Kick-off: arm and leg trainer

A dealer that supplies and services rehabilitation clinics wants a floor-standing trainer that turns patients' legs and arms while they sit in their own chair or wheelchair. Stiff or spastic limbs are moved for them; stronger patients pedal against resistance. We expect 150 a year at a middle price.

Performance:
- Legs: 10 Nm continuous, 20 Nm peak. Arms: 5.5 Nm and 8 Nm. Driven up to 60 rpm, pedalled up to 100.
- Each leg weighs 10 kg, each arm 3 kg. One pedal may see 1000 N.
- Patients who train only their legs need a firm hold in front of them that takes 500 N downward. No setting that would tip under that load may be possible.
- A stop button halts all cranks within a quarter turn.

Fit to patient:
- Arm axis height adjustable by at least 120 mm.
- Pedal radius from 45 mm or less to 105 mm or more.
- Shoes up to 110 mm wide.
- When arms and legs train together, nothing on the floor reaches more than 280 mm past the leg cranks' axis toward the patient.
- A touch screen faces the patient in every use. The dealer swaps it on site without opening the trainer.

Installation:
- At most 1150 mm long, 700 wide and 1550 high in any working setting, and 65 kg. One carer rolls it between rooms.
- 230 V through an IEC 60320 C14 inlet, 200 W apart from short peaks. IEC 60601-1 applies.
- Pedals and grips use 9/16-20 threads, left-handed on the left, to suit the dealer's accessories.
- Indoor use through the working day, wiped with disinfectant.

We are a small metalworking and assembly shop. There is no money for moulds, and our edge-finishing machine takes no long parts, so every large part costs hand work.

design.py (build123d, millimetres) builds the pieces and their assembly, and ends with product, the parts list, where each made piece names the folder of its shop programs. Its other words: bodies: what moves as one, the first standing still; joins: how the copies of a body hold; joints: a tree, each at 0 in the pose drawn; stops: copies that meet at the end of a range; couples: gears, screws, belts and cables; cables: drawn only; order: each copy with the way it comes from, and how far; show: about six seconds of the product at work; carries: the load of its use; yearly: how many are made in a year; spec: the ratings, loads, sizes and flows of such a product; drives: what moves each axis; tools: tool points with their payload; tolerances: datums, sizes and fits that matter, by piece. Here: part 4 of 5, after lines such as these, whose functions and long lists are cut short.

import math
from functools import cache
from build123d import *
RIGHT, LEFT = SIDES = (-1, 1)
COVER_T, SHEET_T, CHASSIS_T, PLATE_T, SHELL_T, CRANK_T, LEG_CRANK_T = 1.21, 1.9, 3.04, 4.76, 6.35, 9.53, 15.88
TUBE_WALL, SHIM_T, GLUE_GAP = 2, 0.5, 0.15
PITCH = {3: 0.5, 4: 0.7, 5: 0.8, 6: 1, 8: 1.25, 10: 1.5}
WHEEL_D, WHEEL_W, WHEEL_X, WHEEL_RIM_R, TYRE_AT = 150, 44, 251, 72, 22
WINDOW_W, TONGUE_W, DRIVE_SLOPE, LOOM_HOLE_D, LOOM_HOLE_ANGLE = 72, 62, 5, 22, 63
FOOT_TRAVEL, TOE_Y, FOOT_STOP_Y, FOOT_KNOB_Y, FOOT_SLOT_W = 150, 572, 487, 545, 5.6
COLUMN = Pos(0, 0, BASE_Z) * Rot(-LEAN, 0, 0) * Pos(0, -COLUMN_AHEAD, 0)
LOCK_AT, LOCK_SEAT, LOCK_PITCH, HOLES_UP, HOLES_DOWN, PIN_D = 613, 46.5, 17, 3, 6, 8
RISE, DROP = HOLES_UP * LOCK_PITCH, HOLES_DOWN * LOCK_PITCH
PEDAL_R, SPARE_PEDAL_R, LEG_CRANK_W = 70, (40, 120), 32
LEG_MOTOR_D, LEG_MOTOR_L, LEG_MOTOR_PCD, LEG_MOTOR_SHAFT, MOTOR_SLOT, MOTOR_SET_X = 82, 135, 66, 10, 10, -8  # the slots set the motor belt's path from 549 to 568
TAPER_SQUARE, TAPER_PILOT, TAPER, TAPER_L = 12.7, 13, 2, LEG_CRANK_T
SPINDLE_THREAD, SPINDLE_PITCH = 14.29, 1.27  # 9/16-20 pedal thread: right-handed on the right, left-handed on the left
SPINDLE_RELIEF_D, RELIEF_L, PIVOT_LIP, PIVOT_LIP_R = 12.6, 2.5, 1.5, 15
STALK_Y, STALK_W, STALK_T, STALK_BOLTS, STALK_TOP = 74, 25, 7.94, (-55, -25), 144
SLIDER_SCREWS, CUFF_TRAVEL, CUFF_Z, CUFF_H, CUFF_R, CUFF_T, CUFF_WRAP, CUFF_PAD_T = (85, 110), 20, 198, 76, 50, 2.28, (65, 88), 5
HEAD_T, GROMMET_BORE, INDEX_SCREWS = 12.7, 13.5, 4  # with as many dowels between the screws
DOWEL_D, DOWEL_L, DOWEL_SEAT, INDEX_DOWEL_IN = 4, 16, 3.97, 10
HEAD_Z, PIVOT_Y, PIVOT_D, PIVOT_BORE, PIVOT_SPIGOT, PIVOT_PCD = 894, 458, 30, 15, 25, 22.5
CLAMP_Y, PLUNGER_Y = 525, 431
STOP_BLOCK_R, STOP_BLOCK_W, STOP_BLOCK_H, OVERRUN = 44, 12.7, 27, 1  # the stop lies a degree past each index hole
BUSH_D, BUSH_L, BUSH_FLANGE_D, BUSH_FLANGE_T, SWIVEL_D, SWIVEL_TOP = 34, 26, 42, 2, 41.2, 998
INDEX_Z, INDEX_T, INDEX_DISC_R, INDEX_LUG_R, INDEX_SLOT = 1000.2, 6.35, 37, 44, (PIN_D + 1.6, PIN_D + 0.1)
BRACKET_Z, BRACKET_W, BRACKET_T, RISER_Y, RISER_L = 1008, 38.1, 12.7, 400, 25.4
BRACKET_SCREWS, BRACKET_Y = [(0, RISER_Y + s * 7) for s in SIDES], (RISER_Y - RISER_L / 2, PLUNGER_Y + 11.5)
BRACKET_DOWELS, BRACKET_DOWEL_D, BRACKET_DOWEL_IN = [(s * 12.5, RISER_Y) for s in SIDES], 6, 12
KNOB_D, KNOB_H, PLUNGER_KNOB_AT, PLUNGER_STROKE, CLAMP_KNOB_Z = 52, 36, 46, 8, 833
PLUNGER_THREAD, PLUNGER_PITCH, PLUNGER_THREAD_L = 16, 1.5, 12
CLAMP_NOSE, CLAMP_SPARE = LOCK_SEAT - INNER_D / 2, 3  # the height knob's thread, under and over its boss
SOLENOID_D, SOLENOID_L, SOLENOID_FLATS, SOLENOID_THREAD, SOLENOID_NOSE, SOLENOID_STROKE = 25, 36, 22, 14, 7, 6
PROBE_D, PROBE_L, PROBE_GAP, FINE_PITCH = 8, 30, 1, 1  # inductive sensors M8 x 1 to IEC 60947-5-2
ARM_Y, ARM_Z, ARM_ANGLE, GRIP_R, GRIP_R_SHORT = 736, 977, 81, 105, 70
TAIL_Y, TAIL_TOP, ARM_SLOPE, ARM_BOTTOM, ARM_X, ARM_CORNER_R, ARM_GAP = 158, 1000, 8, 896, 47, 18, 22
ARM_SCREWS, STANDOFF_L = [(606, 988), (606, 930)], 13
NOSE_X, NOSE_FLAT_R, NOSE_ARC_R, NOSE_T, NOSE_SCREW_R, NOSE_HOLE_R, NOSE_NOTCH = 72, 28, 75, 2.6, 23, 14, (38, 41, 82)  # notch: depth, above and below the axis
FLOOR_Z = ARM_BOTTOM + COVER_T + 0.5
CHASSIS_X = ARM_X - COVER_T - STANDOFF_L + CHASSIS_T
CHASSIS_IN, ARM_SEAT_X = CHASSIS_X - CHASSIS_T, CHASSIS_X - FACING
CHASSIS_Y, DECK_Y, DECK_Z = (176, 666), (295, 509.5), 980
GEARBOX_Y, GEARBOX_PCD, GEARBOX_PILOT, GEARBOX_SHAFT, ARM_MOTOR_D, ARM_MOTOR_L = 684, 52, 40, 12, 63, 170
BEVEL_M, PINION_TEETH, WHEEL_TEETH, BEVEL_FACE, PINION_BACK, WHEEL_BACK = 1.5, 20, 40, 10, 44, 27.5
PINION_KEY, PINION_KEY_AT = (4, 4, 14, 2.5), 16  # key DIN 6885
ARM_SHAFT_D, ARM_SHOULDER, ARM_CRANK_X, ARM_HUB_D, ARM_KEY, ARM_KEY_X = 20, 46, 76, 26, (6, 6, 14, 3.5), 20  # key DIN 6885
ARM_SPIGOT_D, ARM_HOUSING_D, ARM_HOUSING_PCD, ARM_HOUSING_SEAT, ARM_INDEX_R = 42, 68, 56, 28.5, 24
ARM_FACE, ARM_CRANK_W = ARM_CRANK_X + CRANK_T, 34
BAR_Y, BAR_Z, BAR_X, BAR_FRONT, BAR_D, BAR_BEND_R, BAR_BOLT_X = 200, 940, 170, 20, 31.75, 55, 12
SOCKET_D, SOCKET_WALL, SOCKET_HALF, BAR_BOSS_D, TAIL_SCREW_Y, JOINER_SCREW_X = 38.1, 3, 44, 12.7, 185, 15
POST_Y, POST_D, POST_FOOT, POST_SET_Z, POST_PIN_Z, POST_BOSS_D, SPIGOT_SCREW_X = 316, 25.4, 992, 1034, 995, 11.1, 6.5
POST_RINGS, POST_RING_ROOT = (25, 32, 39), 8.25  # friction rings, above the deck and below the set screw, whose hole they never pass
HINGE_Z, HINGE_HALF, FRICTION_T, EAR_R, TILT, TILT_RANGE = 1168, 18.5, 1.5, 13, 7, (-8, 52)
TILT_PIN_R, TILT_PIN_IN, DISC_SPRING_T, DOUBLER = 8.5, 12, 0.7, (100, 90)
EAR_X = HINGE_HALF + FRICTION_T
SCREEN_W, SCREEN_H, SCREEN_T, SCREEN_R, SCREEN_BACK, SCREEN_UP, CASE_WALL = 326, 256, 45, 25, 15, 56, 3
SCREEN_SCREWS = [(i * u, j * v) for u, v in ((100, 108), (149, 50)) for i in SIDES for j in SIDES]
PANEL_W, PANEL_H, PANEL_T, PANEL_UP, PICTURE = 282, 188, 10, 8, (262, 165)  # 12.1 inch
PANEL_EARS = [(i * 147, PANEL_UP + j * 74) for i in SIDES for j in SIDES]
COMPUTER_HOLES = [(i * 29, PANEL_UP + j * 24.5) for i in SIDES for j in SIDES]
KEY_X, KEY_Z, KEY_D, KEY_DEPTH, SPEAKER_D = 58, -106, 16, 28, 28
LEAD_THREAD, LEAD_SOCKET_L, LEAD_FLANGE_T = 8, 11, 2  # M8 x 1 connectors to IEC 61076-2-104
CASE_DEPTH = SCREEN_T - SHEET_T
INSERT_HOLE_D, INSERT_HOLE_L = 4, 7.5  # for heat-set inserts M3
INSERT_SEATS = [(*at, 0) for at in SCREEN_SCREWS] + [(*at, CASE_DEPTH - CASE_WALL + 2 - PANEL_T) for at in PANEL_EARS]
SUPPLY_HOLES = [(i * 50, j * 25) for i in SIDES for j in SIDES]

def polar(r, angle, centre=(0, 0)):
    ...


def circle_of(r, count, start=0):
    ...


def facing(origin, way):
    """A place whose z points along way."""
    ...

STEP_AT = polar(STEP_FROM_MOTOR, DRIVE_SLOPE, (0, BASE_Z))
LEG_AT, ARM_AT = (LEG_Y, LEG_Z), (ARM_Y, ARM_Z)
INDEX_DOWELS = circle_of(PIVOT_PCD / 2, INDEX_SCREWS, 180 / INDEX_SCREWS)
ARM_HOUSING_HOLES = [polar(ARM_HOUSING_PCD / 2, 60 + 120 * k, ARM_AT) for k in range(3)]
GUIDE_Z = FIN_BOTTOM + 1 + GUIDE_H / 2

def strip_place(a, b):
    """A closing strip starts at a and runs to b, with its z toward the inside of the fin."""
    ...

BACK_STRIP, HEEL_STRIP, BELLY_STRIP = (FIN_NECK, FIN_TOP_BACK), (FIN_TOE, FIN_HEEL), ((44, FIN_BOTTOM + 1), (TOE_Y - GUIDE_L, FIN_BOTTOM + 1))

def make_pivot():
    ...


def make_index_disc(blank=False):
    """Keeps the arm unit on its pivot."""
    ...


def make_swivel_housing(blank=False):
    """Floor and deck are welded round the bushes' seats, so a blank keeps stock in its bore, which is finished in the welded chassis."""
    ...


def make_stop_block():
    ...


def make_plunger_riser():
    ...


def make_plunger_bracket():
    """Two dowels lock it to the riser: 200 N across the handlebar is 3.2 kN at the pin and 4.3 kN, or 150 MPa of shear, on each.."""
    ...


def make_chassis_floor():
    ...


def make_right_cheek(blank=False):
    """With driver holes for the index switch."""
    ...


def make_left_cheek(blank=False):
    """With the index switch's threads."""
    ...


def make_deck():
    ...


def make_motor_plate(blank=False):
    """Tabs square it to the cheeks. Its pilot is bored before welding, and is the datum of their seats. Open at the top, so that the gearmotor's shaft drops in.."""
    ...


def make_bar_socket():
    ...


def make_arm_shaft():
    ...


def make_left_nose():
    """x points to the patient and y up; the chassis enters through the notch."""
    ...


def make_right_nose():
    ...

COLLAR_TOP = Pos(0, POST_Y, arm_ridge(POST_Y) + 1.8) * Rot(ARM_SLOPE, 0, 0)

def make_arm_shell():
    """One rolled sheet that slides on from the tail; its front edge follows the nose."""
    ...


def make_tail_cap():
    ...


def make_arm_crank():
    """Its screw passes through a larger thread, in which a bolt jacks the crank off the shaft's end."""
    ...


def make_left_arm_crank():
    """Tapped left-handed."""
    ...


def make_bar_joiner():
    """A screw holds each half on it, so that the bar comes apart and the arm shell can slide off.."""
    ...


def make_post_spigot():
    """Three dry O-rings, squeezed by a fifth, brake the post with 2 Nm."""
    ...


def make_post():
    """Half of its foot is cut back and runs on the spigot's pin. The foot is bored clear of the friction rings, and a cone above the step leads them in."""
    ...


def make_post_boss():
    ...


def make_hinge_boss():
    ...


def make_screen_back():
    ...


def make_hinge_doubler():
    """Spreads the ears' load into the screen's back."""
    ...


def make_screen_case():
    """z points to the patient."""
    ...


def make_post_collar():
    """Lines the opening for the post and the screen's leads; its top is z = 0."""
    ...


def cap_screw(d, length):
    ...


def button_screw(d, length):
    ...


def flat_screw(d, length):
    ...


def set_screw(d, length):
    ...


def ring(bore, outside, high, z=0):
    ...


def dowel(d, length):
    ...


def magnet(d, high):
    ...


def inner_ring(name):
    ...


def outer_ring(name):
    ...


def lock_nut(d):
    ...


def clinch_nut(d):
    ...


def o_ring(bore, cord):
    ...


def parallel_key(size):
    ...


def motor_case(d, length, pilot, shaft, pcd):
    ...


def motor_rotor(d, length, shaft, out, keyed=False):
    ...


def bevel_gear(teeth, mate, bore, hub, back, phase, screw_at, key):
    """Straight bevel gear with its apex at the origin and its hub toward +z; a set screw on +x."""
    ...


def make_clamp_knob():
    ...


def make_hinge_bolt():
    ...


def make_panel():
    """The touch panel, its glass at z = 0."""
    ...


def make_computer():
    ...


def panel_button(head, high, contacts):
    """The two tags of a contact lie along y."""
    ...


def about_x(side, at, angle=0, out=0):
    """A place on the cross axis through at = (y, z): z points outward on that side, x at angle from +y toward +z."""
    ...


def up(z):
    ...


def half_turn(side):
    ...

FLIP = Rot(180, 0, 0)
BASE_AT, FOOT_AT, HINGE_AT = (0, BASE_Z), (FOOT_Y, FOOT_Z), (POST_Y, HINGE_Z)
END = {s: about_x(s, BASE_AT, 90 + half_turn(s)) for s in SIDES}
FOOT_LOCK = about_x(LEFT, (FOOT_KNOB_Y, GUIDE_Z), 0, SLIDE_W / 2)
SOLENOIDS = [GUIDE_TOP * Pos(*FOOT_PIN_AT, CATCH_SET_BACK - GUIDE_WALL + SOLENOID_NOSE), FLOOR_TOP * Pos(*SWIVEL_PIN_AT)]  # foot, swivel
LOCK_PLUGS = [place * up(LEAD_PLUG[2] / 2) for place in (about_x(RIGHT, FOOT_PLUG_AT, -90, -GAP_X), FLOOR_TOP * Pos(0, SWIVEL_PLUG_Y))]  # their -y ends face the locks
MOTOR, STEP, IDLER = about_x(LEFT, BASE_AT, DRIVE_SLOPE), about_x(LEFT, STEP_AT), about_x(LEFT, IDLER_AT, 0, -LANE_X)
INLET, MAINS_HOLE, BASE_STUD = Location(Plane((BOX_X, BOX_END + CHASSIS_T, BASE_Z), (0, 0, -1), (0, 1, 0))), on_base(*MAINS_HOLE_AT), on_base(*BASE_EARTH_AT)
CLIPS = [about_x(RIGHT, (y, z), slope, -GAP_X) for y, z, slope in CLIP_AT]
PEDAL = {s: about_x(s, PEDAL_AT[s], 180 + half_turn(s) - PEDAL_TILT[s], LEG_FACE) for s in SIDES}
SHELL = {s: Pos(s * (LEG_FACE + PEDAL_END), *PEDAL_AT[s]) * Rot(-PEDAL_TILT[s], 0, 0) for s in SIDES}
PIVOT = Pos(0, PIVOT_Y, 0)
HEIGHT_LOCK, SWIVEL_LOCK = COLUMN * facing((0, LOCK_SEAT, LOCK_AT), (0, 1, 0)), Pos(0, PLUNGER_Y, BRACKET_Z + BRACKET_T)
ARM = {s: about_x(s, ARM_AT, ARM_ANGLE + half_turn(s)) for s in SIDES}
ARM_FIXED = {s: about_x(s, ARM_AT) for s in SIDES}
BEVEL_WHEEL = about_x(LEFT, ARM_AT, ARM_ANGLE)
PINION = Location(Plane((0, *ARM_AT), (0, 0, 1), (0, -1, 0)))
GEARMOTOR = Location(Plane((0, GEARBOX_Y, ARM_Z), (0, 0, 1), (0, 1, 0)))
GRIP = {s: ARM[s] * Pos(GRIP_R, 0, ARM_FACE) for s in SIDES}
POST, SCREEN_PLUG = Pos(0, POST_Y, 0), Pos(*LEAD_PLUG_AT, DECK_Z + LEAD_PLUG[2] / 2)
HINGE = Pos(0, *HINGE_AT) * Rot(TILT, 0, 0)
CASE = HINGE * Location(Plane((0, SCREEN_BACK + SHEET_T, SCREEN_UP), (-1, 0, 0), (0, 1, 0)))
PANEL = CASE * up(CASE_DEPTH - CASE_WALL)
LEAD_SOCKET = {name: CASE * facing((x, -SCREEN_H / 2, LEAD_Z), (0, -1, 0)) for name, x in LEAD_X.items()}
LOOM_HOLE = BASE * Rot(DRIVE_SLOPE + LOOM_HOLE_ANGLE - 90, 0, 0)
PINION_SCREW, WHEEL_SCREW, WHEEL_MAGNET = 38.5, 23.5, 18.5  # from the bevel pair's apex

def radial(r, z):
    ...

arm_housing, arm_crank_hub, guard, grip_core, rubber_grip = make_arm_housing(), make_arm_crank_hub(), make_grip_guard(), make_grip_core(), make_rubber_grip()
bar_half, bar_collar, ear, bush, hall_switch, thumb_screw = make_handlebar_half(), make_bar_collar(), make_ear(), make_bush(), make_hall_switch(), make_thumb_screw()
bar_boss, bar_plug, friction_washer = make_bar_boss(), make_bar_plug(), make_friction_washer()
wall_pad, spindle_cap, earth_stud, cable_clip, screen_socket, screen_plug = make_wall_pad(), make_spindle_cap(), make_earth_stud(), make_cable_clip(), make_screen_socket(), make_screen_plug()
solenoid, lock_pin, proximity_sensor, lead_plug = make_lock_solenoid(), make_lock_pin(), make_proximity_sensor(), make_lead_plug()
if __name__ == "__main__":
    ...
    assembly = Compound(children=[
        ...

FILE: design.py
        PIVOT * up(HEAD_Z) * make_pivot(),  # Pivot-1
        PIVOT * up(INDEX_Z) * make_index_disc(),  # Index disc-1
        *[PIVOT * Pos(*at, INDEX_Z + INDEX_T) * button_screw(4, 16) for at in circle_of(PIVOT_PCD / 2, INDEX_SCREWS)],  # Index screw
        *[PIVOT * Pos(*at, INDEX_Z - INDEX_DOWEL_IN) * dowel(DOWEL_D, DOWEL_L) for at in INDEX_DOWELS],  # Index dowel
        PIVOT * up(INDEX_Z + INDEX_T) * ring(GROMMET_BORE, PIVOT_BORE + 0.15, 18, -18),  # Cable grommet-1
        Pos(0, CLAMP_Y, FLOOR_Z) * make_clamp_knob(),  # Clamp knob-1

        up(FLOOR_Z) * make_chassis_floor(),  # Chassis floor-1
        Pos(-CHASSIS_X, 0, 0) * make_right_cheek(),  # Right cheek-1
        Pos(CHASSIS_IN, 0, 0) * make_left_cheek(),  # Left cheek-1
        up(DECK_Z - PLATE_T) * make_deck(),  # Deck-1
        PIVOT * up(HEAD_Z + BUSH_FLANGE_T) * make_swivel_housing(),  # Swivel housing-1
        *[PIVOT * place * bush for place in (up(HEAD_Z + BUSH_FLANGE_T) * FLIP, up(SWIVEL_TOP))],  # Swivel bush
        PIVOT * Pos(0, STOP_BLOCK_R, DECK_Z) * make_stop_block(),  # Stop block-1
        up(BRACKET_Z) * make_plunger_riser(),  # Plunger riser-1
        up(BRACKET_Z) * make_plunger_bracket(),  # Plunger bracket-1
        *[Pos(*at, BRACKET_Z + BRACKET_T) * button_screw(5, 20) for at in BRACKET_SCREWS],  # Bracket screw
        *[Pos(*at, BRACKET_Z - BRACKET_DOWEL_IN) * dowel(BRACKET_DOWEL_D, 2 * BRACKET_DOWEL_IN) for at in BRACKET_DOWELS],  # Bracket dowel
        *[place * lead_plug for place in (SCREEN_PLUG, *LOCK_PLUGS)],  # Lead plug
        Pos(0, GEARBOX_Y + PLATE_T, ARM_Z) * Rot(90, 0, 0) * make_motor_plate(),  # Motor plate-1
        Pos(0, BAR_Y, BAR_Z) * make_bar_socket(),  # Bar socket-1

        *[Pos(s * BAR_BOLT_X, BAR_Y, BAR_Z + SOCKET_D / 2 - SOCKET_WALL + 0.2) * bar_boss for s in SIDES],  # Bar boss
        *[about_x(-s, at, 0, -CHASSIS_IN) * clinch_nut(5) for s in SIDES for at in ARM_HOUSING_HOLES],  # Cheek nut
        *[about_x(s, at, 0, CHASSIS_IN) * ring(4, 7.1, STANDOFF_L) for s in SIDES for at in ARM_SCREWS],  # Shell standoff
        GEARMOTOR * motor_case(ARM_MOTOR_D, ARM_MOTOR_L, GEARBOX_PILOT, GEARBOX_SHAFT, GEARBOX_PCD),  # Arm gearmotor-1
        GEARMOTOR * motor_rotor(ARM_MOTOR_D, ARM_MOTOR_L, GEARBOX_SHAFT, 28, keyed=True),  # Gearmotor output-1
        GEARMOTOR * Pos(GEARBOX_SHAFT / 2 - PINION_KEY[3], 0, PINION_KEY_AT) * parallel_key(PINION_KEY),  # Pinion key-1
        *[GEARMOTOR * Pos(*at, PLATE_T) * button_screw(5, 12) for at in circle_of(GEARBOX_PCD / 2, 4, 45)],  # Gearmotor screw
        PINION * bevel_gear(PINION_TEETH, WHEEL_TEETH, GEARBOX_SHAFT, 26, PINION_BACK, 0, PINION_SCREW, PINION_KEY),  # Bevel pinion-1
        BEVEL_WHEEL * bevel_gear(WHEEL_TEETH, PINION_TEETH, ARM_SHAFT_D, 36, WHEEL_BACK, 180 / WHEEL_TEETH, WHEEL_SCREW, ARM_KEY),  # Bevel wheel-1
        *[place * set_screw(5, 5) for place in (PINION * radial(GEARBOX_SHAFT / 2 + 1.5 + 5, PINION_SCREW), BEVEL_WHEEL * radial(ARM_SHAFT_D / 2 + 2.5 + 5, WHEEL_SCREW))],  # Gear set screw
        BEVEL_WHEEL * Pos(-ARM_INDEX_R, 0, WHEEL_MAGNET) * magnet(6, 6),  # Arm magnet-1
        BEVEL_WHEEL * make_arm_shaft(),  # Arm shaft-1
        BEVEL_WHEEL * Pos(ARM_SHAFT_D / 2 - ARM_KEY[3], 0, ARM_KEY_X) * parallel_key(ARM_KEY),  # Arm key-1
        *[ARM[s] * up(ARM_SHOULDER - SHIM_T) * ring(17.1, 22, SHIM_T) for s in SIDES],  # Arm shim
        *[ARM_FIXED[s] * up(ARM_SEAT_X) * arm_housing for s in SIDES],  # Arm housing
        *[ARM_FIXED[s] * Pos(*at, ARM_SEAT_X + ARM_HOUSING_SEAT) * cap_screw(5, 35) for s in SIDES for at in circle_of(ARM_HOUSING_PCD / 2, 3, 60)],  # Arm housing screw
        *[ARM[s] * up(ARM_SHOULDER) * inner_ring("6003") for s in SIDES],  # Arm bearing inner
        *[ARM[s] * up(ARM_SHOULDER) * outer_ring("6003") for s in SIDES],  # Arm bearing outer
        ARM_FIXED[RIGHT] * make_right_nose(),  # Right nose-1
        ARM_FIXED[LEFT] * make_left_nose(),  # Left nose-1
        *[ARM_FIXED[s] * Pos(*at, NOSE_X) * button_screw(4, 8) for s in SIDES for at in circle_of(NOSE_SCREW_R, 3)],  # Nose screw
        Location() * make_arm_shell(),  # Arm shell-1
        *[about_x(s, at, 0, ARM_X) * button_screw(4, 8) for s in SIDES for at in ARM_SCREWS],  # Cover screw
        Location() * make_tail_cap(),  # Tail cap-1
        Pos(0, TAIL_SCREW_Y, FLOOR_Z + PLATE_T) * FLIP * ring(4, 5, 6, -6),  # Tail insert-1
        Pos(0, TAIL_SCREW_Y, FLOOR_Z) * FLIP * button_screw(4, 10),  # Tail screw-1
        *[up(BAR_Z) * Rot(0, 180 + half_turn(s), 0) * bar_half for s in SIDES],  # Handlebar half
        about_x(LEFT, (BAR_FRONT, BAR_Z)) * make_bar_joiner(),  # Bar joiner-1
        *[facing((s * JOINER_SCREW_X, BAR_FRONT + BAR_D / 2, BAR_Z), (0, 1, 0)) * button_screw(5, 10) for s in SIDES],  # Joiner screw
        *[about_x(s, (BAR_Y, BAR_Z), 90) * bar_plug for s in SIDES],  # Bar plug
        *[about_x(s, (BAR_Y, BAR_Z), 0, ARM_X + 0.2) * bar_collar for s in SIDES],  # Bar collar
        *[Pos(s * BAR_BOLT_X, BAR_Y, BAR_Z - SOCKET_D / 2) * FLIP * cap_screw(6, 45) for s in SIDES],  # Bar bolt
        ARM[RIGHT] * up(ARM_CRANK_X) * make_arm_crank(),  # Arm crank-1
        ARM[LEFT] * up(ARM_CRANK_X) * make_left_arm_crank(),  # Left arm crank-1
        *[ARM[s] * up(ARM_CRANK_X - TAPER_L) * arm_crank_hub for s in SIDES],  # Arm crank hub
        *[ARM[s] * up(ARM_FACE - 0.08) * flat_screw(6, 25) for s in SIDES],  # Arm crank screw
        *[GRIP[s] * guard for s in SIDES],  # Grip guard
        *[GRIP[s] * grip_core for s in SIDES],  # Grip core
        *[GRIP[s] * rubber_grip for s in SIDES],  # Rubber grip

        POST * up(DECK_Z) * make_post_spigot(),  # Post spigot-1
        POST * facing((0, 1, POST_PIN_Z), (0, 1, 0)) * dowel(4, 12),  # Post pin-1
        *[POST * up(DECK_Z + z) * o_ring(16, 3) for z in POST_RINGS],  # Post ring
        *[POST * Pos(s * SPIGOT_SCREW_X, 0, DECK_Z - PLATE_T) * FLIP * cap_screw(5, 12) for s in SIDES],  # Spigot screw
        COLLAR_TOP * make_post_collar(),  # Post collar-1
        POST * up(POST_FOOT) * make_post(),  # Post-1
        POST * facing((0, TUBE_WALL - POST_D / 2 - 0.1, POST_SET_Z), (0, -1, 0)) * make_post_boss(),  # Post boss-1
        POST * facing((0, -POST_RING_ROOT - 0.5 - 8, POST_SET_Z), (0, -1, 0)) * set_screw(6, 8),  # Post set screw-1
        about_x(RIGHT, HINGE_AT, 90) * make_hinge_boss(),  # Hinge boss-1
        *[about_x(s, (POST_Y - TILT_PIN_R, HINGE_Z), 0, HINGE_HALF - TILT_PIN_IN) * dowel(DOWEL_D, DOWEL_L) for s in SIDES],  # Tilt pin
        *[about_x(s, HINGE_AT, 180, HINGE_HALF) * friction_washer for s in SIDES],  # Friction washer
        about_x(RIGHT, HINGE_AT, 0, EAR_X + CHASSIS_T) * make_hinge_bolt(),  # Hinge bolt-1
        *[about_x(LEFT, HINGE_AT, 0, EAR_X + CHASSIS_T + k * DISC_SPRING_T) * ring(6.2, 12.5, DISC_SPRING_T) for k in range(2)],  # Disc spring
        about_x(LEFT, HINGE_AT, 0, EAR_X + CHASSIS_T + 2 * DISC_SPRING_T) * lock_nut(6),  # Hinge nut-1
        *[HINGE * Pos(s * (EAR_X + CHASSIS_T / 2), 0, 0) * ear for s in SIDES],  # Ear
        CASE * up(-SHEET_T) * make_screen_back(),  # Screen back-1
        CASE * Pos(0, -SCREEN_UP, 0) * make_hinge_doubler(),  # Hinge doubler-1
        CASE * make_screen_case(),  # Screen case-1
        *[CASE * Pos(*at) * FLIP * ring(3, INSERT_HOLE_D, 5, -5) for at in INSERT_SEATS],  # Case insert
        *[CASE * Pos(*at, -SHEET_T) * FLIP * button_screw(3, 6) for at in SCREEN_SCREWS],  # Case screw
        PANEL * make_panel(),  # Touch panel-1
        *[PANEL * Pos(*at, -PANEL_T) * FLIP * button_screw(3, 6) for at in PANEL_EARS],  # Panel screw
        PANEL * up(-PANEL_T - 6) * make_computer(),  # Computer-1
        *[PANEL * Pos(*at, -PANEL_T - 7.6) * FLIP * button_screw(3, 6) for at in COMPUTER_HOLES],  # Computer screw
        PANEL * Pos(0, KEY_Z, -6) * magnet(SPEAKER_D, 6),  # Speaker-1
        CASE * Pos(-KEY_X, KEY_Z, CASE_DEPTH) * panel_button(30, 16, contacts=2),  # Stop button-1
        CASE * Pos(KEY_X, KEY_Z, CASE_DEPTH) * panel_button(22, 5, contacts=1),  # Start button-1
        *[PANEL * Pos(s * KEY_X, KEY_Z, -4) * ring(KEY_D, 20, 4) for s in SIDES],  # Button nut
        *[place * screen_socket for place in LEAD_SOCKET.values()],  # Screen socket
        *[place * up(-CASE_WALL - 3) * ring(LEAD_THREAD, 12, 3) for place in LEAD_SOCKET.values()],  # Socket nut
        *[place * up(LEAD_FLANGE_T) * screen_plug for place in LEAD_SOCKET.values()],  # Screen plug
    ])


# ---------------------------------------------------------------- the product

def n(name, *numbers):
    return [f"{name}-{k}" for k in numbers or (1,)]


def first(name, count, start=1):
    return n(name, *range(start, start + count))


def one(*names):
    return [name + "-1" for name in names]


def both(*names):
    return [copy for name in names for copy in first(name, 2)]


def nth(side):
    return 1 if side == RIGHT else 2


def of(side, name, count=1):
    """The copies of a piece on one side; the right side's come first."""
    return first(name, count, (nth(side) - 1) * count + 1)


def handed(side, name, count=1):
    """The copies of a piece whose left twin has a left-handed thread."""
    return first(name if side == RIGHT else "Left " + name.lower(), count)


def twins(*names):
    return [copy for name in names for s in SIDES for copy in handed(s, name)]


def spot(place, x=0, y=0, z=0):
    return [round(v, 3) for v in (place * Pos(x, y, z)).position]


def way(place, x=0, y=0, z=1):
    return [round(v, 5) for v in ((place * Pos(x, y, z)).position - place.position).normalized()]


def made(name, material, finish):
    return {name: {"folder": name.lower().replace(" ", "_"), "material": material, "finish": finish}}


def family(material, finish, *names):
    return {k: v for name in names for k, v in made(name, material, finish).items()}


def unit(name, material, finish, grams, *threads):
    return {"bought": name, "material": material, "finish": finish, "grams": grams, **({"threads": list(threads)} if threads else {})}


def thread(male, d, start, end, at=(0, 0), pitch=None):
    return {"male": male, "d": d, "pitch": pitch or PITCH[d], "from": [*at, start], "to": [*at, end]}


def put(copies, origin=(0, 0, 1), travel=40):
    return {"put": copies, "from": list(origin), "travel": travel}


def put_along(copies, *moves):
    return {"put": copies, "path": [list(m) for m in moves]}


def built(name, steps, *how):
    """A group that is built aside, then put in."""
    return [{"group": name, "steps": steps}, put(["@" + name], *how) if len(how) != 1 else put_along(["@" + name], *how[0])]


def start(copy):
    return {"put": [copy]}


def out(side):
    return (side, 0, 0)


def bearing(name, k):
    return n(name + " bearing inner", k) + n(name + " bearing outer", k)


WHITE, BLACK, MATT, ZINC = "#f2f1ec paint", "black paint", "#1c1c1e plastic", "zinc steel"
MILD, SHEET, FREE, ALU, ACETAL = "mild steel S235", "steel DC01", "free-cutting steel 11SMnPb30", "aluminium 6061-T6", "acetal (POM)"
UP, DOWN, NEAR, FAR, ALONG, ACROSS = (0, 0, 1), (0, 0, -1), (0, 1, 0), (0, -1, 0), way(COLUMN), way(COLUMN, 0, 1, 0)
HAND = {RIGHT: "right", LEFT: "left"}
LEG_MOTOR, ARM_MOTOR = "permanent-magnet DC motor 24 V 150 W 3000 rpm with encoder", "geared DC motor 24 V 90 W, 12.5 to 1, 240 rpm, with encoder"
GAS_SPRING, PLUNGER = "gas spring 150 N, stroke 160", "spring index plunger M16x1.5, pin 8, with oval knob"
HEIGHT_CLAMP = "clamping spring index plunger M16x1.5, pin 8, with oval knob"  # the knob pulls the pin, and screws the body's nose against the column
SOLENOID = "locking solenoid 24 V 4 W, continuous duty, with diode and leads, nose M14x1, spring-locked hardened pin 8, stroke 6"

pieces = {
    **family(MILD, WHITE, "Base tube", "Base ring", "Sleeve", "Lock boss", "Stop boss", "Right plate", "Left plate", "Back strip", "Heel strip", "Belly strip", "Foot guide", "Foot tube",
             "Post", "Post boss", "Hinge boss", "Ear", "Screen back", "Hinge doubler"),
    **family(SHEET, WHITE, "Fin cover", "Arm shell"),
    **family(MILD, ZINC, "End plate", "Stub axle", "Tray", "Stop block", "Plunger riser", "Plunger bracket", "Chassis floor", "Right cheek", "Left cheek", "Deck", "Swivel housing", "Motor plate", "Bar socket", "Bar boss"),
    **family("structural steel S355", "chrome", "Inner column", "Head plate", "Pivot"),
    **made("Index disc", "structural steel S355", ZINC),
    **made("Handlebar half", MILD, BLACK),
    **family("structural steel S355", BLACK, "Leg crank", "Left leg crank", "Arm crank", "Left arm crank", "Arm crank hub"),
    **family(FREE, ZINC, "Motor pulley", "Step axle", "Step bush", "Idler axle", "Pulley hub", "Post spigot"),
    **family("alloy steel 42CrMo4", "blackened steel", "Leg shaft", "Arm shaft", "Pedal spindle", "Left pedal spindle", "Pedal collar", "Grip spindle", "Left grip spindle"),  # bar as sold, quenched and tempered to 30 HRC
    **family(ALU, "aluminium", "Step pulley", "Idler roller", "Crank pulley", "Leg housing", "Arm housing", "Pedal hub", "Bar joiner", "Bar plug"),
    **family(ALU, BLACK, "Grip guard", "Grip core", "Stalk", "Cuff slider"),
    **family("aluminium 5052-H32", BLACK, "Right foot shell", "Left foot shell", "Cuff"),
    **family(ACETAL, MATT, "Wheel", "Hub cap", "Foot cap", "Friction washer"),
    **family("ABS", MATT, "Rim", "Right nose", "Left nose"),
    **made("Crank disc", "ABS", "#f2f1ec plastic"),
    **family("PETG", MATT, "Top liner", "Foot liner", "Tail cap", "Post collar", "Bar collar"),
    **made("Screen case", "PETG", "#f2f1ec plastic"),
    **made("Sole pad", "rubber", "black rubber"),
    **made("Cuff pad", "foam", "#26262a foam"),
    **family("fabric", "#1a1b20 fabric", "Foot strap", "Instep strap", "Calf strap"),
    **made("Drive board", "FR4", "green"),
    **family(MILD, WHITE, "Inlet box", "Inlet plate"),
    **made("Foot slide", "structural steel S355", WHITE),
    **made("Heat sink", "aluminium 6063-T6", "black anodised aluminium"),
    **made("Wall pad", "foam", "#26262a foam"),
    **{name: {"bought": size} for name, size in {
        "Foot stop screw": "ISO7380 M5x8", "Sink screw": "ISO7380 M4x20", "Inlet screw": "ISO7380 M3x8", "End screw": "ISO7380 M5x10", "Wheel screw": "ISO7380 M8x16", "Tray screw": "ISO7380 M4x10",
        "Tray nut": "CLINCH M4", "Cheek nut": "CLINCH M5", "Fan screw": "ISO7380 M3x14", "Frame earth screw": "ISO7380 M4x5", "Earth nut": "ISO10511 M4", "Cap ring": "ORING 38x2", "Thumb washer": "ISO7089 M5",
        "Board standoff": "STANDOFF M3x10", "Board screw": "ISO7380 M3x6", "Supply screw": "ISO7380 M3x6", "Resistor screw": "ISO7380 M3x10", "Earth screw": "ISO7380 M4x6",
        "Motor washer": "ISO7089 M5", "Motor screw": "ISO4762 M5x14", "Pulley set screw": "ISO4026 M5x8", "Step screw": "ISO10642 M5x16", "Idler clip": "DIN6799 9",
        "Idler washer": "ISO7089 M6", "Idler screw": "ISO7380 M6x16", "Hub screw": "ISO4762 M6x12", "Hub set screw": "ISO4026 M6x6", "Leg magnet": "MAGNET 10x10",
        "Sensor screw": "ISO7380 M3x6", "Leg housing screw": "ISO7380 M5x10", "Rim screw": "ISO7380 M4x8", "Spindle screw": "ISO7380 M6x12", "Shell screw": "ISO10642 M5x12",
        "Stalk screw": "ISO7380 M5x14", "Upper gas pin": "ISO2338 8x32", "Lower gas pin": "ISO2338 8x40", "Stop screw": "ISO4762 M6x12", "Index screw": "ISO7380 M4x16",
        "Bracket screw": "ISO7380 M5x20", "Shell standoff": "STANDOFF M4x13", "Gearmotor screw": "ISO7380 M5x12", "Gear set screw": "ISO4026 M5x5",
        "Arm magnet": "MAGNET 6x6", "Arm housing screw": "ISO4762 M5x35", "Tail insert": "INSERT M4x6", "Tail screw": "ISO7380 M4x10", "Bar bolt": "ISO4762 M6x45",
        "Joiner screw": "ISO7380 M5x10", "Post ring": "ORING 16x3", "Post pin": "ISO2338 4x12", "Spigot screw": "ISO4762 M5x12", "Post set screw": "ISO4026 M6x8",
        "Hinge nut": "ISO7040 M6", "Case insert": "INSERT M3x5", "Panel screw": "ISO7380 M3x6", "Computer screw": "ISO7380 M3x6"}.items()},
    **{name: {"bought": size, "finish": WHITE} for name, size in {
        "Fin screw": "ISO7380 M4x5", "Leg crank screw": "ISO7380 M8x20", "Disc screw": "ISO7380 M4x8", "Cover screw": "ISO7380 M4x8", "Case screw": "ISO7380 M3x6"}.items()},
    "Nose screw": {"bought": "ISO7380 M4x8", "finish": "blackened steel"},
    "Arm crank screw": {"bought": "ISO10642 M6x25", "finish": ZINC},
    **{f"{name} bearing {half}": {"bought": "BEARING " + size} for name, size in (("Pulley", "6001"), ("Leg", "6004"), ("Arm", "6003"), ("Grip", "6202")) for half in ("inner", "outer")},
    "Wheel washer": unit("large washer ISO 7093 size 8", "steel", ZINC, 6),
    "Leg crank washer": unit("heavy washer DIN 7349 size 8", "steel", WHITE, 9),
    "Spindle washer": unit("large washer ISO 7093 size 6", "steel", ZINC, 3),
    **{f"Pedal bearing {half}": unit("angular contact ball bearing 7202-B-2RS, matched for back-to-back pairs", "steel", "steel", grams) for half, grams in (("inner", 14), ("outer", 31))},
    "Leg shim": unit("shim ring 20 x 26 x 0.5", "steel", "steel", 0.8),  # shims from 0.1 to 1 are picked to take up the welded frame's scatter
    "Arm shim": unit("shim ring 17 x 22 x 0.5", "steel", "steel", 0.6),  # and, here, to set the bevel pair's mesh
    "Pinion key": unit("parallel key DIN 6885 A 4x4x14", "steel", "steel", 1.6),
    **{name: unit("hardened dowel pin ISO 8734 4x16", "bearing steel 100Cr6", "steel", 1.6) for name in ("Tilt pin", "Index dowel")},
    "Bracket dowel": unit("hardened dowel pin ISO 8734 6x24", "bearing steel 100Cr6", "steel", 5.3),
    "Disc spring": unit("disc spring DIN 2093 A 12.5, 660 N", "spring steel", "blackened steel", 0.5),  # two nested, set for 5 Nm of friction; drawn flat
    **{name: unit("nylon pedal-thread plug 9/16-20 x 10, " + hand, "PA6", "#f2f1ec plastic", 3, thread(True, SPINDLE_THREAD, 0, -10, pitch=SPINDLE_PITCH))
       for name, hand in (("Blanking screw", "right-handed"), ("Left blanking screw", "left-handed"))},
    "Earth stud": unit("wide-flange earthing weld stud M4x8", "steel", "steel", 2, thread(True, 4, 2, 10)),
    "Fan": unit("fan 40 x 40 x 10, 24 V 1.9 W, 16 m3/h", "PBT-GF30", MATT, 16),
    "Base grommet": unit("rubber grommet for a 22 mm hole, bore 19, groove 3.2", "rubber", "black rubber", 1),
    "Sleeve grommet": unit("rubber grommet for a 22 mm hole, bore 19, groove 6.4", "rubber", "black rubber", 1.5),
    "Earth grommet": unit("rubber grommet for a 7 mm hole, bore 4, groove 2.4", "rubber", "black rubber", 0.3),
    "Fan grommet": unit("rubber grommet for a 9 mm hole, bore 6, groove 4.8", "rubber", "black rubber", 0.4),
    "Mains grommet": unit("rubber grommet for an 11 mm hole, bore 8, groove 2.4", "rubber", "black rubber", 0.5),
    "Cable clip": unit("push-in cable clip for a 3 mm lead and a 4.8 mm hole", "PA6", MATT, 0.4),
    "Spindle cap": {**unit("hole plug with spring prongs for a 30 mm hole", "PA6", MATT, 3), "flexible": True},
    "Foot knob": unit("clamping knob 32 across with stud M6x14", "bakelite", "black plastic", 18, thread(True, 6, 0, 14)),
    "Sink spacer": unit("round spacer 4.3 x 7 x 8", "stainless steel 304", "steel", 1.5),
    "Loom saddle": unit("push-on nylon spacer 12 x 24 x 8", "PA6", MATT, 3),
    "Cable grommet": unit("push-in cable grommet for a 15 mm hole, bore 13.5", "PA6", MATT, 0.7),
    "Tyre": unit("solid rubber ring tyre 14 wide for a 150 mm wheel, free bore 122, 80 Shore A", "rubber", "#3a3b3e rubber", 55),
    "Glide": unit("rubber foot 16 across on a steel stud M6x16", "rubber", "black rubber", 6, thread(True, 6, 0, 16)),
    "Mains inlet": unit("IEC 60320 C14 inlet 250 V with two-pole switch and fuse T3.15 A", "PA6", MATT, 30),
    "Mains plug": unit("IEC 60320 C13 angled plug of the 3 m mains cord", "PVC", MATT, 35),
    "Power supply": unit("enclosed 3 x 5 inch medical power supply 230 V to 24 V 500 W (320 W in still air), 2 x MOPP, with overload and heat cut-out", "aluminium", "aluminium", 460, *[thread(False, 3, 0, -6, at) for at in SUPPLY_HOLES]),
    "Brake resistor": unit("aluminium-clad resistor 2.2 ohm 75 W, with leads", "aluminium", "#c9a43c anodised aluminium", 85),
    "Thermostat": unit("bimetal thermostat on a stud M4x6, opens at 90 C, 24 V 5 A", "brass", "brass", 9, thread(True, 4, 0, -6)),
    "Screen socket": unit("M8 panel connector, keyed, 3 A", "brass", "nickel", 5, thread(True, LEAD_THREAD, 0, -LEAD_SOCKET_L, pitch=1),
                          thread(True, LEAD_THREAD, LEAD_FLANGE_T, LEAD_FLANGE_T + 6, pitch=1)),  # four poles for power and data and three for the stop, so that they can't be swapped
    "Screen plug": unit("M8 cable connector, keyed, 3 A, moulded on its lead", "PVC", MATT, 4, thread(False, LEAD_THREAD, 0, 7, pitch=1)),
    "Socket nut": unit("ring nut M8x1", "brass", "nickel", 1.5, thread(False, LEAD_THREAD, 0, 3, pitch=1)),
    "Lead plug": unit("in-line plug and socket, 8 poles 3 A, on an adhesive mount", "PA6", MATT, 4),
    "Earth terminal": unit("crimp ring terminal M4", "copper", "tin", 0.3),
    "Leg motor": unit(LEG_MOTOR, "steel", "dark grey paint", 1900, *[thread(False, 5, 0, -11, at) for at in circle_of(LEG_MOTOR_PCD / 2, 4, 45)]),
    "Leg rotor": unit(LEG_MOTOR, "steel", "steel", 750),
    "Motor belt": unit("ribbed belt 6PJ 559", "rubber", "black rubber", 28),
    "Crank belt": unit("ribbed belt 6PJ 1194", "rubber", "black rubber", 60),
    "Hall switch": unit("flange-mount Hall switch 5 V", "PA6", MATT, 3),
    "Lock solenoid": unit(SOLENOID, "steel", ZINC, 90, thread(True, SOLENOID_THREAD, 0, -SOLENOID_NOSE, pitch=FINE_PITCH)),
    "Lock pin": unit(SOLENOID, "steel", "steel", 19),
    "Solenoid nut": unit("thin nut M14x1, 19 across flats", "steel", ZINC, 4, thread(False, SOLENOID_THREAD, 0, 3, pitch=FINE_PITCH)),
    **{name: unit(f"flush inductive sensor M8x1, range 2 mm, 24 V, PNP 200 mA, normally {state}", "stainless steel 303", "steel", 8, thread(True, PROBE_D, 0, PROBE_L, pitch=FINE_PITCH))
       for name, state in (("Foot sensor", "closed"), ("Swivel sensor", "open"))},
    "Sensor nut": {"bought": "ISO4035 M8x1"},
    "Leg key": unit("parallel key DIN 6885 A 8x7x25", "steel", "steel", 10),
    "Arm key": unit("parallel key DIN 6885 A 6x6x14", "steel", "steel", 4),
    "Thumb screw": unit("knurled thumb screw DIN 653 M5x16", "steel", "blackened steel", 12, thread(True, 5, 0, -16)),
    "Gas spring tube": unit(GAS_SPRING, "steel", BLACK, 150),
    "Gas spring rod": unit(GAS_SPRING, "steel", "chrome", 105),
    "Plunger body": unit(PLUNGER, "steel", ZINC, 40, thread(True, PLUNGER_THREAD, 0, -PLUNGER_THREAD_L, pitch=PLUNGER_PITCH)),
    "Plunger knob": unit(PLUNGER, "bakelite", "black plastic", 85),
    "Height clamp": unit(HEIGHT_CLAMP, "steel", "blackened steel", 43, thread(True, PLUNGER_THREAD, CLAMP_SPARE, -CLAMP_NOSE, pitch=PLUNGER_PITCH)),
    "Height knob": unit(HEIGHT_CLAMP, "bakelite", "black plastic", 85),
    "Clamp knob": unit("oval clamping knob M10 with sleeved stem", "bakelite", "black plastic", 100, thread(True, 10, 0, -20)),
    "Swivel bush": unit("flanged sintered bronze bush 30x34x26", "sintered bronze", "bronze", 42),
    "Arm gearmotor": unit(ARM_MOTOR, "steel", "dark grey paint", 1650, *[thread(False, 5, 0, -11, at) for at in circle_of(GEARBOX_PCD / 2, 4, 45)]),
    "Gearmotor output": unit(ARM_MOTOR, "steel", "steel", 450),
    "Bevel pinion": unit("hardened bevel gear module 1.5, 20 teeth", "steel C45", "steel", 65, {"male": False, "d": 5, "pitch": 0.8, "from": [7.8, 0, PINION_SCREW], "to": [13, 0, PINION_SCREW]}),
    "Bevel wheel": unit("hardened bevel gear module 1.5, 40 teeth", "steel C45", "steel", 160, {"male": False, "d": 5, "pitch": 0.8, "from": [12.8, 0, WHEEL_SCREW], "to": [18, 0, WHEEL_SCREW]}),
    "Rubber grip": unit("closed-end rubber handle grip 22 x 110", "rubber", "black rubber", 40),
    "Hinge bolt": unit("connector bolt M6x55 with domed head 24", "steel", BLACK, 23, thread(True, 6, -20, -55)),
    "Touch panel": unit("12.1 inch touch display 12 V 8 W", "glass", "#15181d plastic", 620, *[thread(False, 3, -PANEL_T - 6, -PANEL_T, at) for at in COMPUTER_HOLES]),
    "Computer": unit("single-board computer 24 V 6 W with RS-485 and display supply", "FR4", "green plastic", 60),
    "Speaker": unit("loudspeaker 28 mm 8 ohm 1 W", "steel", MATT, 8),
    "Stop button": unit("latching stop button 16 mm, two normally closed contacts, 24 V 1 A", "PA6", "red plastic", 18, thread(True, KEY_D, 0, -12, pitch=1)),
    "Start button": unit("push button 16 mm, normally open, 24 V 1 A", "PA6", "green plastic", 12, thread(True, KEY_D, 0, -12, pitch=1)),
    "Button nut": unit("ring nut M16x1", "PA6", MATT, 1, thread(False, KEY_D, 0, 4, pitch=1)),
}
for crank, stud, thick, end, radii in (("Leg crank", "Pedal spindle", LEG_CRANK_T, 0, (PEDAL_R, *SPARE_PEDAL_R)), ("Arm crank", "Grip spindle", CRANK_T, -RELIEF_L, (GRIP_R, GRIP_R_SHORT))):
    pieces[stud]["threads"] = pieces["Left " + stud.lower()]["threads"] = [thread(True, SPINDLE_THREAD, -thick, end, pitch=SPINDLE_PITCH)]
    pieces[crank]["threads"] = pieces["Left " + crank.lower()]["threads"] = [thread(False, SPINDLE_THREAD, 0, thick, (r, 0), SPINDLE_PITCH) for r in radii]

FOOT_SHELL = {RIGHT: "Right foot shell-1", LEFT: "Left foot shell-1"}

bodies = {
    "frame": one("Base tube"),
    "foot": one("Foot slide", "Foot tube") + both("Foot cap", "Glide"),
    "foot knob": one("Foot knob"),
    "foot lock": n("Lock pin", 1),
    "swivel lock": n("Lock pin", 2),
    **{f"{HAND[s]} wheel": of(s, "Wheel") + of(s, "Tyre") + of(s, "Hub cap") + of(s, "Cap ring") for s in SIDES},
    "leg rotor": one("Leg rotor", "Motor pulley", "Pulley set screw"),
    "step pulley": one("Step pulley") + n("Pulley bearing outer", 1, 2),
    "idler": one("Idler roller") + n("Pulley bearing outer", 3, 4),
    "leg crank": one("Crank pulley", "Pulley hub", "Hub set screw", "Leg magnet", "Leg shaft", "Leg key") + first("Hub screw", 4) + first("Disc screw", 6) + first("Pedal bearing inner", 4) + twins("Leg crank", "Pedal spindle")
    + both("Leg bearing inner", "Leg crank washer", "Leg crank screw", "Crank disc", "Leg shim", "Pedal collar", "Blanking screw", "Left blanking screw"),
    **{f"{HAND[s]} pedal": [FOOT_SHELL[s]] + of(s, "Pedal hub") + of(s, "Pedal bearing outer", 2) + of(s, "Shell screw", 3) + of(s, "Sole pad") + of(s, "Wall pad") + of(s, "Spindle cap")
       + of(s, "Foot strap") + of(s, "Instep strap") + of(s, "Stalk") + of(s, "Stalk screw", 2) for s in SIDES},
    **{f"{HAND[s]} cuff": of(s, "Cuff slider") + of(s, "Thumb screw", 2) + of(s, "Thumb washer", 2) + of(s, "Cuff") + of(s, "Cuff pad") + of(s, "Calf strap") for s in SIDES},
    "height clamp": one("Height clamp"),
    "height pin": one("Height knob"),
    "column": one("Inner column", "Foot liner", "Gas spring tube", "Upper gas pin", "Head plate", "Pivot", "Index disc", "Cable grommet") + first("Index screw", INDEX_SCREWS) + first("Index dowel", INDEX_SCREWS),
    "clamp knob": one("Clamp knob"),
    "arm unit": one("Chassis floor", "Right cheek", "Left cheek", "Deck", "Swivel housing", "Stop block", "Plunger riser", "Plunger bracket", "Motor plate", "Bar socket", "Arm gearmotor", "Right nose", "Left nose", "Arm shell", "Tail cap", "Tail insert", "Tail screw",
                    "Bar joiner", "Post spigot", "Post pin", "Post collar", "Plunger body", "Lead plug", "Swivel sensor") + n("Lock solenoid", 2) + n("Sensor nut", 2) + n("Lead plug", 3)
    + both("Swivel bush", "Bar boss", "Bar plug", "Arm housing", "Arm bearing outer", "Handlebar half", "Bar collar", "Bar bolt", "Joiner screw", "Spigot screw") + first("Post ring", 3) + n("Hall switch", 2) + n("Sensor screw", 3, 4)
    + both("Bracket screw", "Bracket dowel") + first("Cheek nut", 6) + first("Shell standoff", 4) + first("Gearmotor screw", 4) + first("Arm housing screw", 6) + first("Nose screw", 6) + first("Cover screw", 4),
    "swivel pin": one("Plunger knob"),
    "pinion": one("Gearmotor output", "Bevel pinion", "Pinion key", "Gear set screw"),
    "arm crank": one("Bevel wheel", "Arm magnet", "Arm shaft", "Arm key") + both("Arm bearing inner", "Arm crank hub", "Arm crank screw", "Arm shim", "Spindle washer", "Spindle screw") + first("Grip bearing inner", 4)
    + n("Gear set screw", 2) + twins("Arm crank", "Grip spindle"),
    **{f"{HAND[s]} grip": of(s, "Grip guard") + of(s, "Grip core") + of(s, "Rubber grip") + of(s, "Grip bearing outer", 2) for s in SIDES},
    "post": one("Post", "Post boss", "Post set screw", "Hinge boss") + both("Friction washer", "Tilt pin"),
    "screen": one("Screen back", "Screen case", "Hinge doubler", "Hinge bolt", "Hinge nut", "Touch panel", "Computer", "Speaker", "Stop button", "Start button") + both("Ear", "Disc spring", "Button nut")
    + both("Screen socket", "Socket nut", "Screen plug") + first("Case insert", 12) + first("Case screw", 8) + first("Panel screw", 4) + first("Computer screw", 4),
}

joins = [
    *[[a, b, "weld"] for a, others in (  # MIG on frame and chassis, TIG on column, post, arm cranks and cuffs, a stud gun for the earth studs
        ("Base tube-1", both("Base ring") + one("Sleeve", "Right plate", "Left plate", "Inlet box") + n("Earth stud", 2)), ("Sleeve-1", one("Lock boss", "Stop boss")),
        ("Inlet box-1", one("Inlet plate")), ("Foot tube-1", one("Foot slide")),
        *[(plate, one("Sleeve", "Back strip", "Heel strip", "Belly strip", "Foot guide")) for plate in one("Right plate", "Left plate")],
        ("Head plate-1", one("Pivot", "Inner column")), ("Swivel housing-1", one("Chassis floor", "Deck")),
        *[(cheek, one("Chassis floor", "Deck", "Motor plate", "Bar socket")) for cheek in one("Right cheek", "Left cheek")],
        ("Post-1", one("Post boss", "Hinge boss")), ("Screen back-1", both("Ear") + one("Hinge doubler")),
        ("Deck-1", one("Stop block", "Plunger riser")), ("Bar socket-1", both("Bar boss")), ("Fin cover-1", one("Earth stud"))) for b in others],
    *[[*of(s, a), *of(s, b), how] for s in SIDES for a, b, how in (
        ("Stub axle", "End plate", "weld"), ("Cuff", "Cuff slider", "weld"), ("Tyre", "Wheel", "press"), ("Cap ring", "Wheel", "press"), ("Cap ring", "Hub cap", "press"), ("Cuff pad", "Cuff", "glue"), ("Calf strap", "Cuff slider", "glue"),
        ("Leg bearing outer", "Leg housing", "press"), ("Arm bearing outer", "Arm housing", "press"), ("Grip core", "Grip guard", "glue"), ("Rubber grip", "Grip core", "press"), ("Bar collar", "Handlebar half", "glue"), ("Bar plug", "Handlebar half", "glue"))],
    *[[*of(s, a), *handed(s, b), how] for s in SIDES for a, b, how in (("Arm crank hub", "Arm crank", "weld"), ("Pedal collar", "Pedal spindle", "press"))],
    *[[*of(s, a), FOOT_SHELL[s], how] for s in SIDES for a, how in (("Sole pad", "glue"), ("Wall pad", "glue"), ("Spindle cap", "press"))],
    *[[clip, "Left plate-1", "snap"] for clip in first("Cable clip", len(CLIPS))],
    ["Lead plug-2", "Left plate-1", "glue"], ["Lead plug-3", "Chassis floor-1", "glue"],
    *[[strap, FOOT_SHELL[s], "glue"] for s in SIDES for strap in of(s, "Foot strap") + of(s, "Instep strap")],  # straps cling to self-adhesive hook tape and peel off to wash
    *[[copy, seat, "press"] for seat, copies in (
        ("Tray-1", first("Board standoff", 6) + first("Tray nut", 3)), *[(f"{HAND[s].title()} cheek-1", of(s, "Shell standoff", 2) + of(s, "Cheek nut", 3)) for s in SIDES],
        ("Base tube-1", one("Base grommet", "Mains grommet")), ("Sleeve-1", one("Sleeve grommet", "Earth grommet")), ("End plate-2", both("Fan grommet")),
        ("Screen case-1", first("Case insert", 12)), ("Tail cap-1", one("Tail insert")),
        ("Step pulley-1", n("Pulley bearing outer", 1, 2)), ("Step axle-1", n("Pulley bearing inner", 1, 2)), ("Idler roller-1", n("Pulley bearing outer", 3, 4)),
        ("Leg shaft-1", both("Leg bearing inner") + twins("Leg crank")), ("Arm shaft-1", both("Arm bearing inner", "Arm crank hub")), ("Swivel housing-1", both("Swivel bush")), ("Cable grommet-1", one("Pivot", "Index disc")),
        ("Lower gas pin-1", one("Sleeve", "Gas spring rod")), ("Upper gas pin-1", one("Inner column", "Gas spring tube")),
        ("Post spigot-1", one("Post pin") + first("Post ring", 3)), ("Hinge boss-1", both("Tilt pin")), ("Gas spring rod-1", both("Loom saddle")),
        *[(seat, first("Index dowel", INDEX_SCREWS)) for seat in one("Pivot", "Index disc")], ("Plunger riser-1", both("Bracket dowel")),
        ("Mains inlet-1", one("Mains plug")),  # it pulls out by hand and is held by its contacts
        *[(of(s, "Grip core")[0], of(s, "Grip bearing outer", 2)) for s in SIDES]) for copy in copies],
    *[[*one(a, b), "glue"] for a, b in (("Top liner", "Sleeve"), ("Foot liner", "Inner column"), ("Leg magnet", "Crank pulley"), ("Arm magnet", "Bevel wheel"), ("Speaker", "Screen case"), ("Post collar", "Arm shell"),
                                        ("Lead plug", "Deck"))],
]


def joint(name, kind, on, moves, at, axis, **more):
    return {"name": name, "type": kind, "on": on, "moves": moves, "at": list(at), "axis": list(axis), **more}


X, FOOT_OUT = (1, 0, 0), {"foot knob": 360, "foot": FOOT_TRAVEL}
joints = [
    joint("leg crank", "hinge", "frame", "leg crank", (0, *LEG_AT), X),
    joint("step pulley", "hinge", "frame", "step pulley", (0, *STEP_AT), X),
    joint("leg rotor", "hinge", "frame", "leg rotor", (0, *BASE_AT), X),
    joint("idler", "hinge", "frame", "idler", spot(IDLER), X),
    *[joint(f"{HAND[s]} wheel", "hinge", "frame", f"{HAND[s]} wheel", spot(END[s], z=WHEEL_X + TYRE_AT), X) for s in SIDES],
    *[joint(f"{HAND[s]} pedal", "hinge", "leg crank", f"{HAND[s]} pedal", spot(PEDAL[s], z=18), X, slack=True, holds_by="hand") for s in SIDES],  # free on their bearings; an empty shell hangs with its toes 40 degrees up and clears the foot tube
    *[joint(f"{HAND[s]} cuff", "slide", f"{HAND[s]} pedal", f"{HAND[s]} cuff", spot(SHELL[s], 0, STALK_Y, SLIDER_SCREWS[1]), way(SHELL[s]), range=[-CUFF_TRAVEL, CUFF_TRAVEL],
            holds_by=of(s, "Cuff slider") + of(s, "Stalk")) for s in SIDES],
    joint("foot knob", "screw", "frame", "foot knob", spot(FOOT_LOCK), X, pitch=PITCH[6], range=[0, 2880], comes_out=True),
    joint("foot", "slide", "frame", "foot", (0, TOE_Y, GUIDE_Z), NEAR, range=[0, FOOT_TRAVEL], after={"foot knob": 360}, holds_by=one("Foot knob", "Foot slide")),
    joint("foot lock", "slide", "frame", "foot lock", spot(SOLENOIDS[0]), DOWN, range=[0, SOLENOID_STROKE], after=FOOT_OUT, holds_by=n("Lock pin", 1) + n("Lock solenoid", 1)),
    joint("height clamp", "screw", "frame", "height clamp", spot(HEIGHT_LOCK), ACROSS, pitch=PLUNGER_PITCH, range=[0, 3600], comes_out=True),
    joint("height pin", "slide", "height clamp", "height pin", spot(HEIGHT_LOCK), ACROSS, range=[0, PLUNGER_STROKE], holds_by=one("Height knob", "Height clamp")),
    joint("height", "slide", "frame", "column", spot(COLUMN, z=LOCK_AT), ALONG, range=[-DROP, RISE], after={"height clamp": 360, "height pin": PLUNGER_STROKE}, holds_by=one("Height knob", "Inner column")),
    joint("clamp knob", "screw", "column", "clamp knob", (0, CLAMP_Y, HEAD_Z), DOWN, pitch=PITCH[10], range=[0, 3960], comes_out=True),
    joint("swivel", "hinge", "column", "arm unit", (0, PIVOT_Y, BAR_Z), UP, range=[-OVERRUN, 180 + OVERRUN], holds_by=one("Plunger knob", "Index disc"),
          after={**FOOT_OUT, "swivel lock": SOLENOID_STROKE, "swivel pin": PLUNGER_STROKE, "clamp knob": 720}),
    joint("swivel lock", "slide", "arm unit", "swivel lock", spot(SOLENOIDS[1]), UP, range=[0, SOLENOID_STROKE], after=FOOT_OUT, holds_by=n("Lock pin", 2) + n("Lock solenoid", 2)),
    joint("swivel pin", "slide", "arm unit", "swivel pin", spot(SWIVEL_LOCK), UP, range=[0, PLUNGER_STROKE], holds_by=one("Plunger knob", "Plunger body")),
    joint("arm crank", "hinge", "arm unit", "arm crank", (0, *ARM_AT), X),
    joint("pinion", "hinge", "arm unit", "pinion", spot(GEARMOTOR), NEAR),
    *[joint(f"{HAND[s]} grip", "hinge", "arm crank", f"{HAND[s]} grip", spot(GRIP[s], z=18), X) for s in SIDES],
    joint("post", "hinge", "arm unit", "post", (0, POST_Y, POST_SET_Z), UP, range=[0, 180], holds_by=one("Post ring", "Post")),
    joint("screen tilt", "hinge", "post", "screen", (0, *HINGE_AT), X, range=list(TILT_RANGE), holds_by=one("Friction washer", "Ear")),
]


def seated(name, copies, direction):
    return [put(bearing(name, k), direction) for k in copies]


def pedal_steps(s):
    k, sole = nth(s), way(SHELL[s])
    hub = [start(*of(s, "Pedal hub")), *seated("Pedal", (2 * k - 1, 2 * k), out(s)), put(handed(s, "Pedal spindle"), out(s), 60), put(of(s, "Pedal collar"), out(-s)),
           put([FOOT_SHELL[s]], out(s)), put(of(s, "Shell screw", 3), out(s), 15),
           put(of(s, "Stalk"), out(-s)), put(of(s, "Stalk screw", 2), out(-s)), put(of(s, "Wall pad"), out(s), 20), put(of(s, "Sole pad"), sole, 30),
           *built(HAND[s] + " cuff", [start(*of(s, "Cuff slider")), put(of(s, "Cuff"), out(s)), put(of(s, "Cuff pad"), out(s), 80)], out(s), 130), put(of(s, "Thumb washer", 2), out(-s)), put(of(s, "Thumb screw", 2), out(-s))]
    return [put(handed(s, "Leg crank"), out(s)), put(of(s, "Leg crank washer"), out(s)), put(of(s, "Leg crank screw"), out(s)),
            put(of(s, "Crank disc"), out(s), 60), put(of(s, "Disc screw", 3), out(s)), put(handed(s, "Blanking screw", 2), out(s)), *built(HAND[s] + " pedal", hub, out(s), 220),
            put(of(s, "Spindle cap"), out(s), 20), {"put": of(s, "Foot strap") + of(s, "Instep strap"), "in_place": "threaded"}, {"put": of(s, "Calf strap"), "in_place": "wound"}]


def grip_steps(s):
    grip = [start(*handed(s, "Grip spindle")), *seated("Grip", (2 * nth(s) - 1, 2 * nth(s)), out(s)), put(of(s, "Spindle washer"), out(s)), put(of(s, "Spindle screw"), out(s)),
            put(of(s, "Grip core"), out(s)), put(of(s, "Grip guard"), out(-s), 60), put(of(s, "Rubber grip"), out(s), 120)]
    return [*built(HAND[s] + " arm crank", [start(*handed(s, "Arm crank")), put(of(s, "Arm crank hub"), out(-s))], out(s), 40), put(of(s, "Arm crank screw"), out(s)), *built(HAND[s] + " grip", grip, out(s), 50)]


def housing_steps(name, s, count):
    return [put(of(s, name + " shim"), out(s), 50), *built(f"{HAND[s]} {name.lower()} bearing", [start(*of(s, name + " housing")), *seated(name, [nth(s)], out(-s))], out(s), 70), put(of(s, name + " housing screw", count), out(s), 50)]


def end_steps(s):
    return [start(*of(s, "End plate")), put(of(s, "Stub axle"), out(s))]


BACK, BELOW, BETWEEN = way(CASE, z=-1), way(CASE, 0, -1, 0), (0, *polar(1, 52))
FROM_WINDOW, PAST_DECK = ((0, 0, 10), (0, -55, 0), (-60, 0, 0)), ((0, 0, 16), (0, 45, 0), (0, 0, 110))
# Every screw on a turning part, on the motors and on the index disc is set with threadlocker, as are the interlock's solenoids and sensors. Motor screws, stop screw and earth nut take a 300 mm key.
order = [  # the belts are endless: each is slipped round its shafts as they go in
    start("Base tube-1"), *[put(of(s, "Base ring"), out(s)) for s in SIDES],
    put(n("Earth stud", 2), way(BASE_STUD)), put(one("Inlet box"), NEAR), put(one("Inlet plate"), NEAR),
    *built("fin", [  # 48 thick: it is welded and bored flat, and only then welded to the base tube, 380 from the seats
        start("Sleeve-1"), put(one("Lock boss", "Stop boss"), ACROSS), put(one("Right plate"), out(RIGHT)), put(one("Left plate"), out(LEFT)), put(one("Foot guide"), DOWN),
        put(one("Back strip"), way(strip_place(*BACK_STRIP), z=-1)), put(one("Belly strip"), DOWN), put(one("Heel strip"), way(strip_place(*HEEL_STRIP), z=-1))],
        ((0, *polar(7, 16)), (0, *polar(150, DRIVE_SLOPE)))),
    put_along(one("Mains grommet"), [30 * v for v in way(MAINS_HOLE, z=-1)], (220, 0, 0)), put(n("Earth terminal", 4), NEAR, 60), put(n("Earth nut", 2), NEAR, 60),
    put_along(one("Base grommet"), [40 * v for v in way(LOOM_HOLE, z=-1)], (280, 0, 0)), put_along(one("Sleeve grommet"), [15 * v for v in ACROSS], [450 * v for v in BETWEEN]),
    put(one("Earth grommet"), way(COLUMN, 0, -1, 0)), put(n("Earth terminal", 2), out(RIGHT), 60), put(one("Frame earth screw"), out(RIGHT), 60),
    *built("foot", [start("Foot tube-1"), put(one("Foot slide"), FAR), *[put(of(s, "Foot cap"), out(s)) for s in SIDES], put(both("Glide"), DOWN)], NEAR, 270), put(one("Foot stop screw"), DOWN, 15),
    *built("foot sensor", [start("Foot sensor-1"), put(n("Sensor nut", 1), DOWN)], FROM_WINDOW),  # both are set just inside the guide's wall, and locked by their nuts
    *built("foot lock", [{"put": one("Lock solenoid", "Lock pin")}, put(one("Solenoid nut"), DOWN)], FROM_WINDOW), put_along(n("Lead plug", 2), (-5, 0, 0), (0, 45, 0), (-70, 0, 0)),
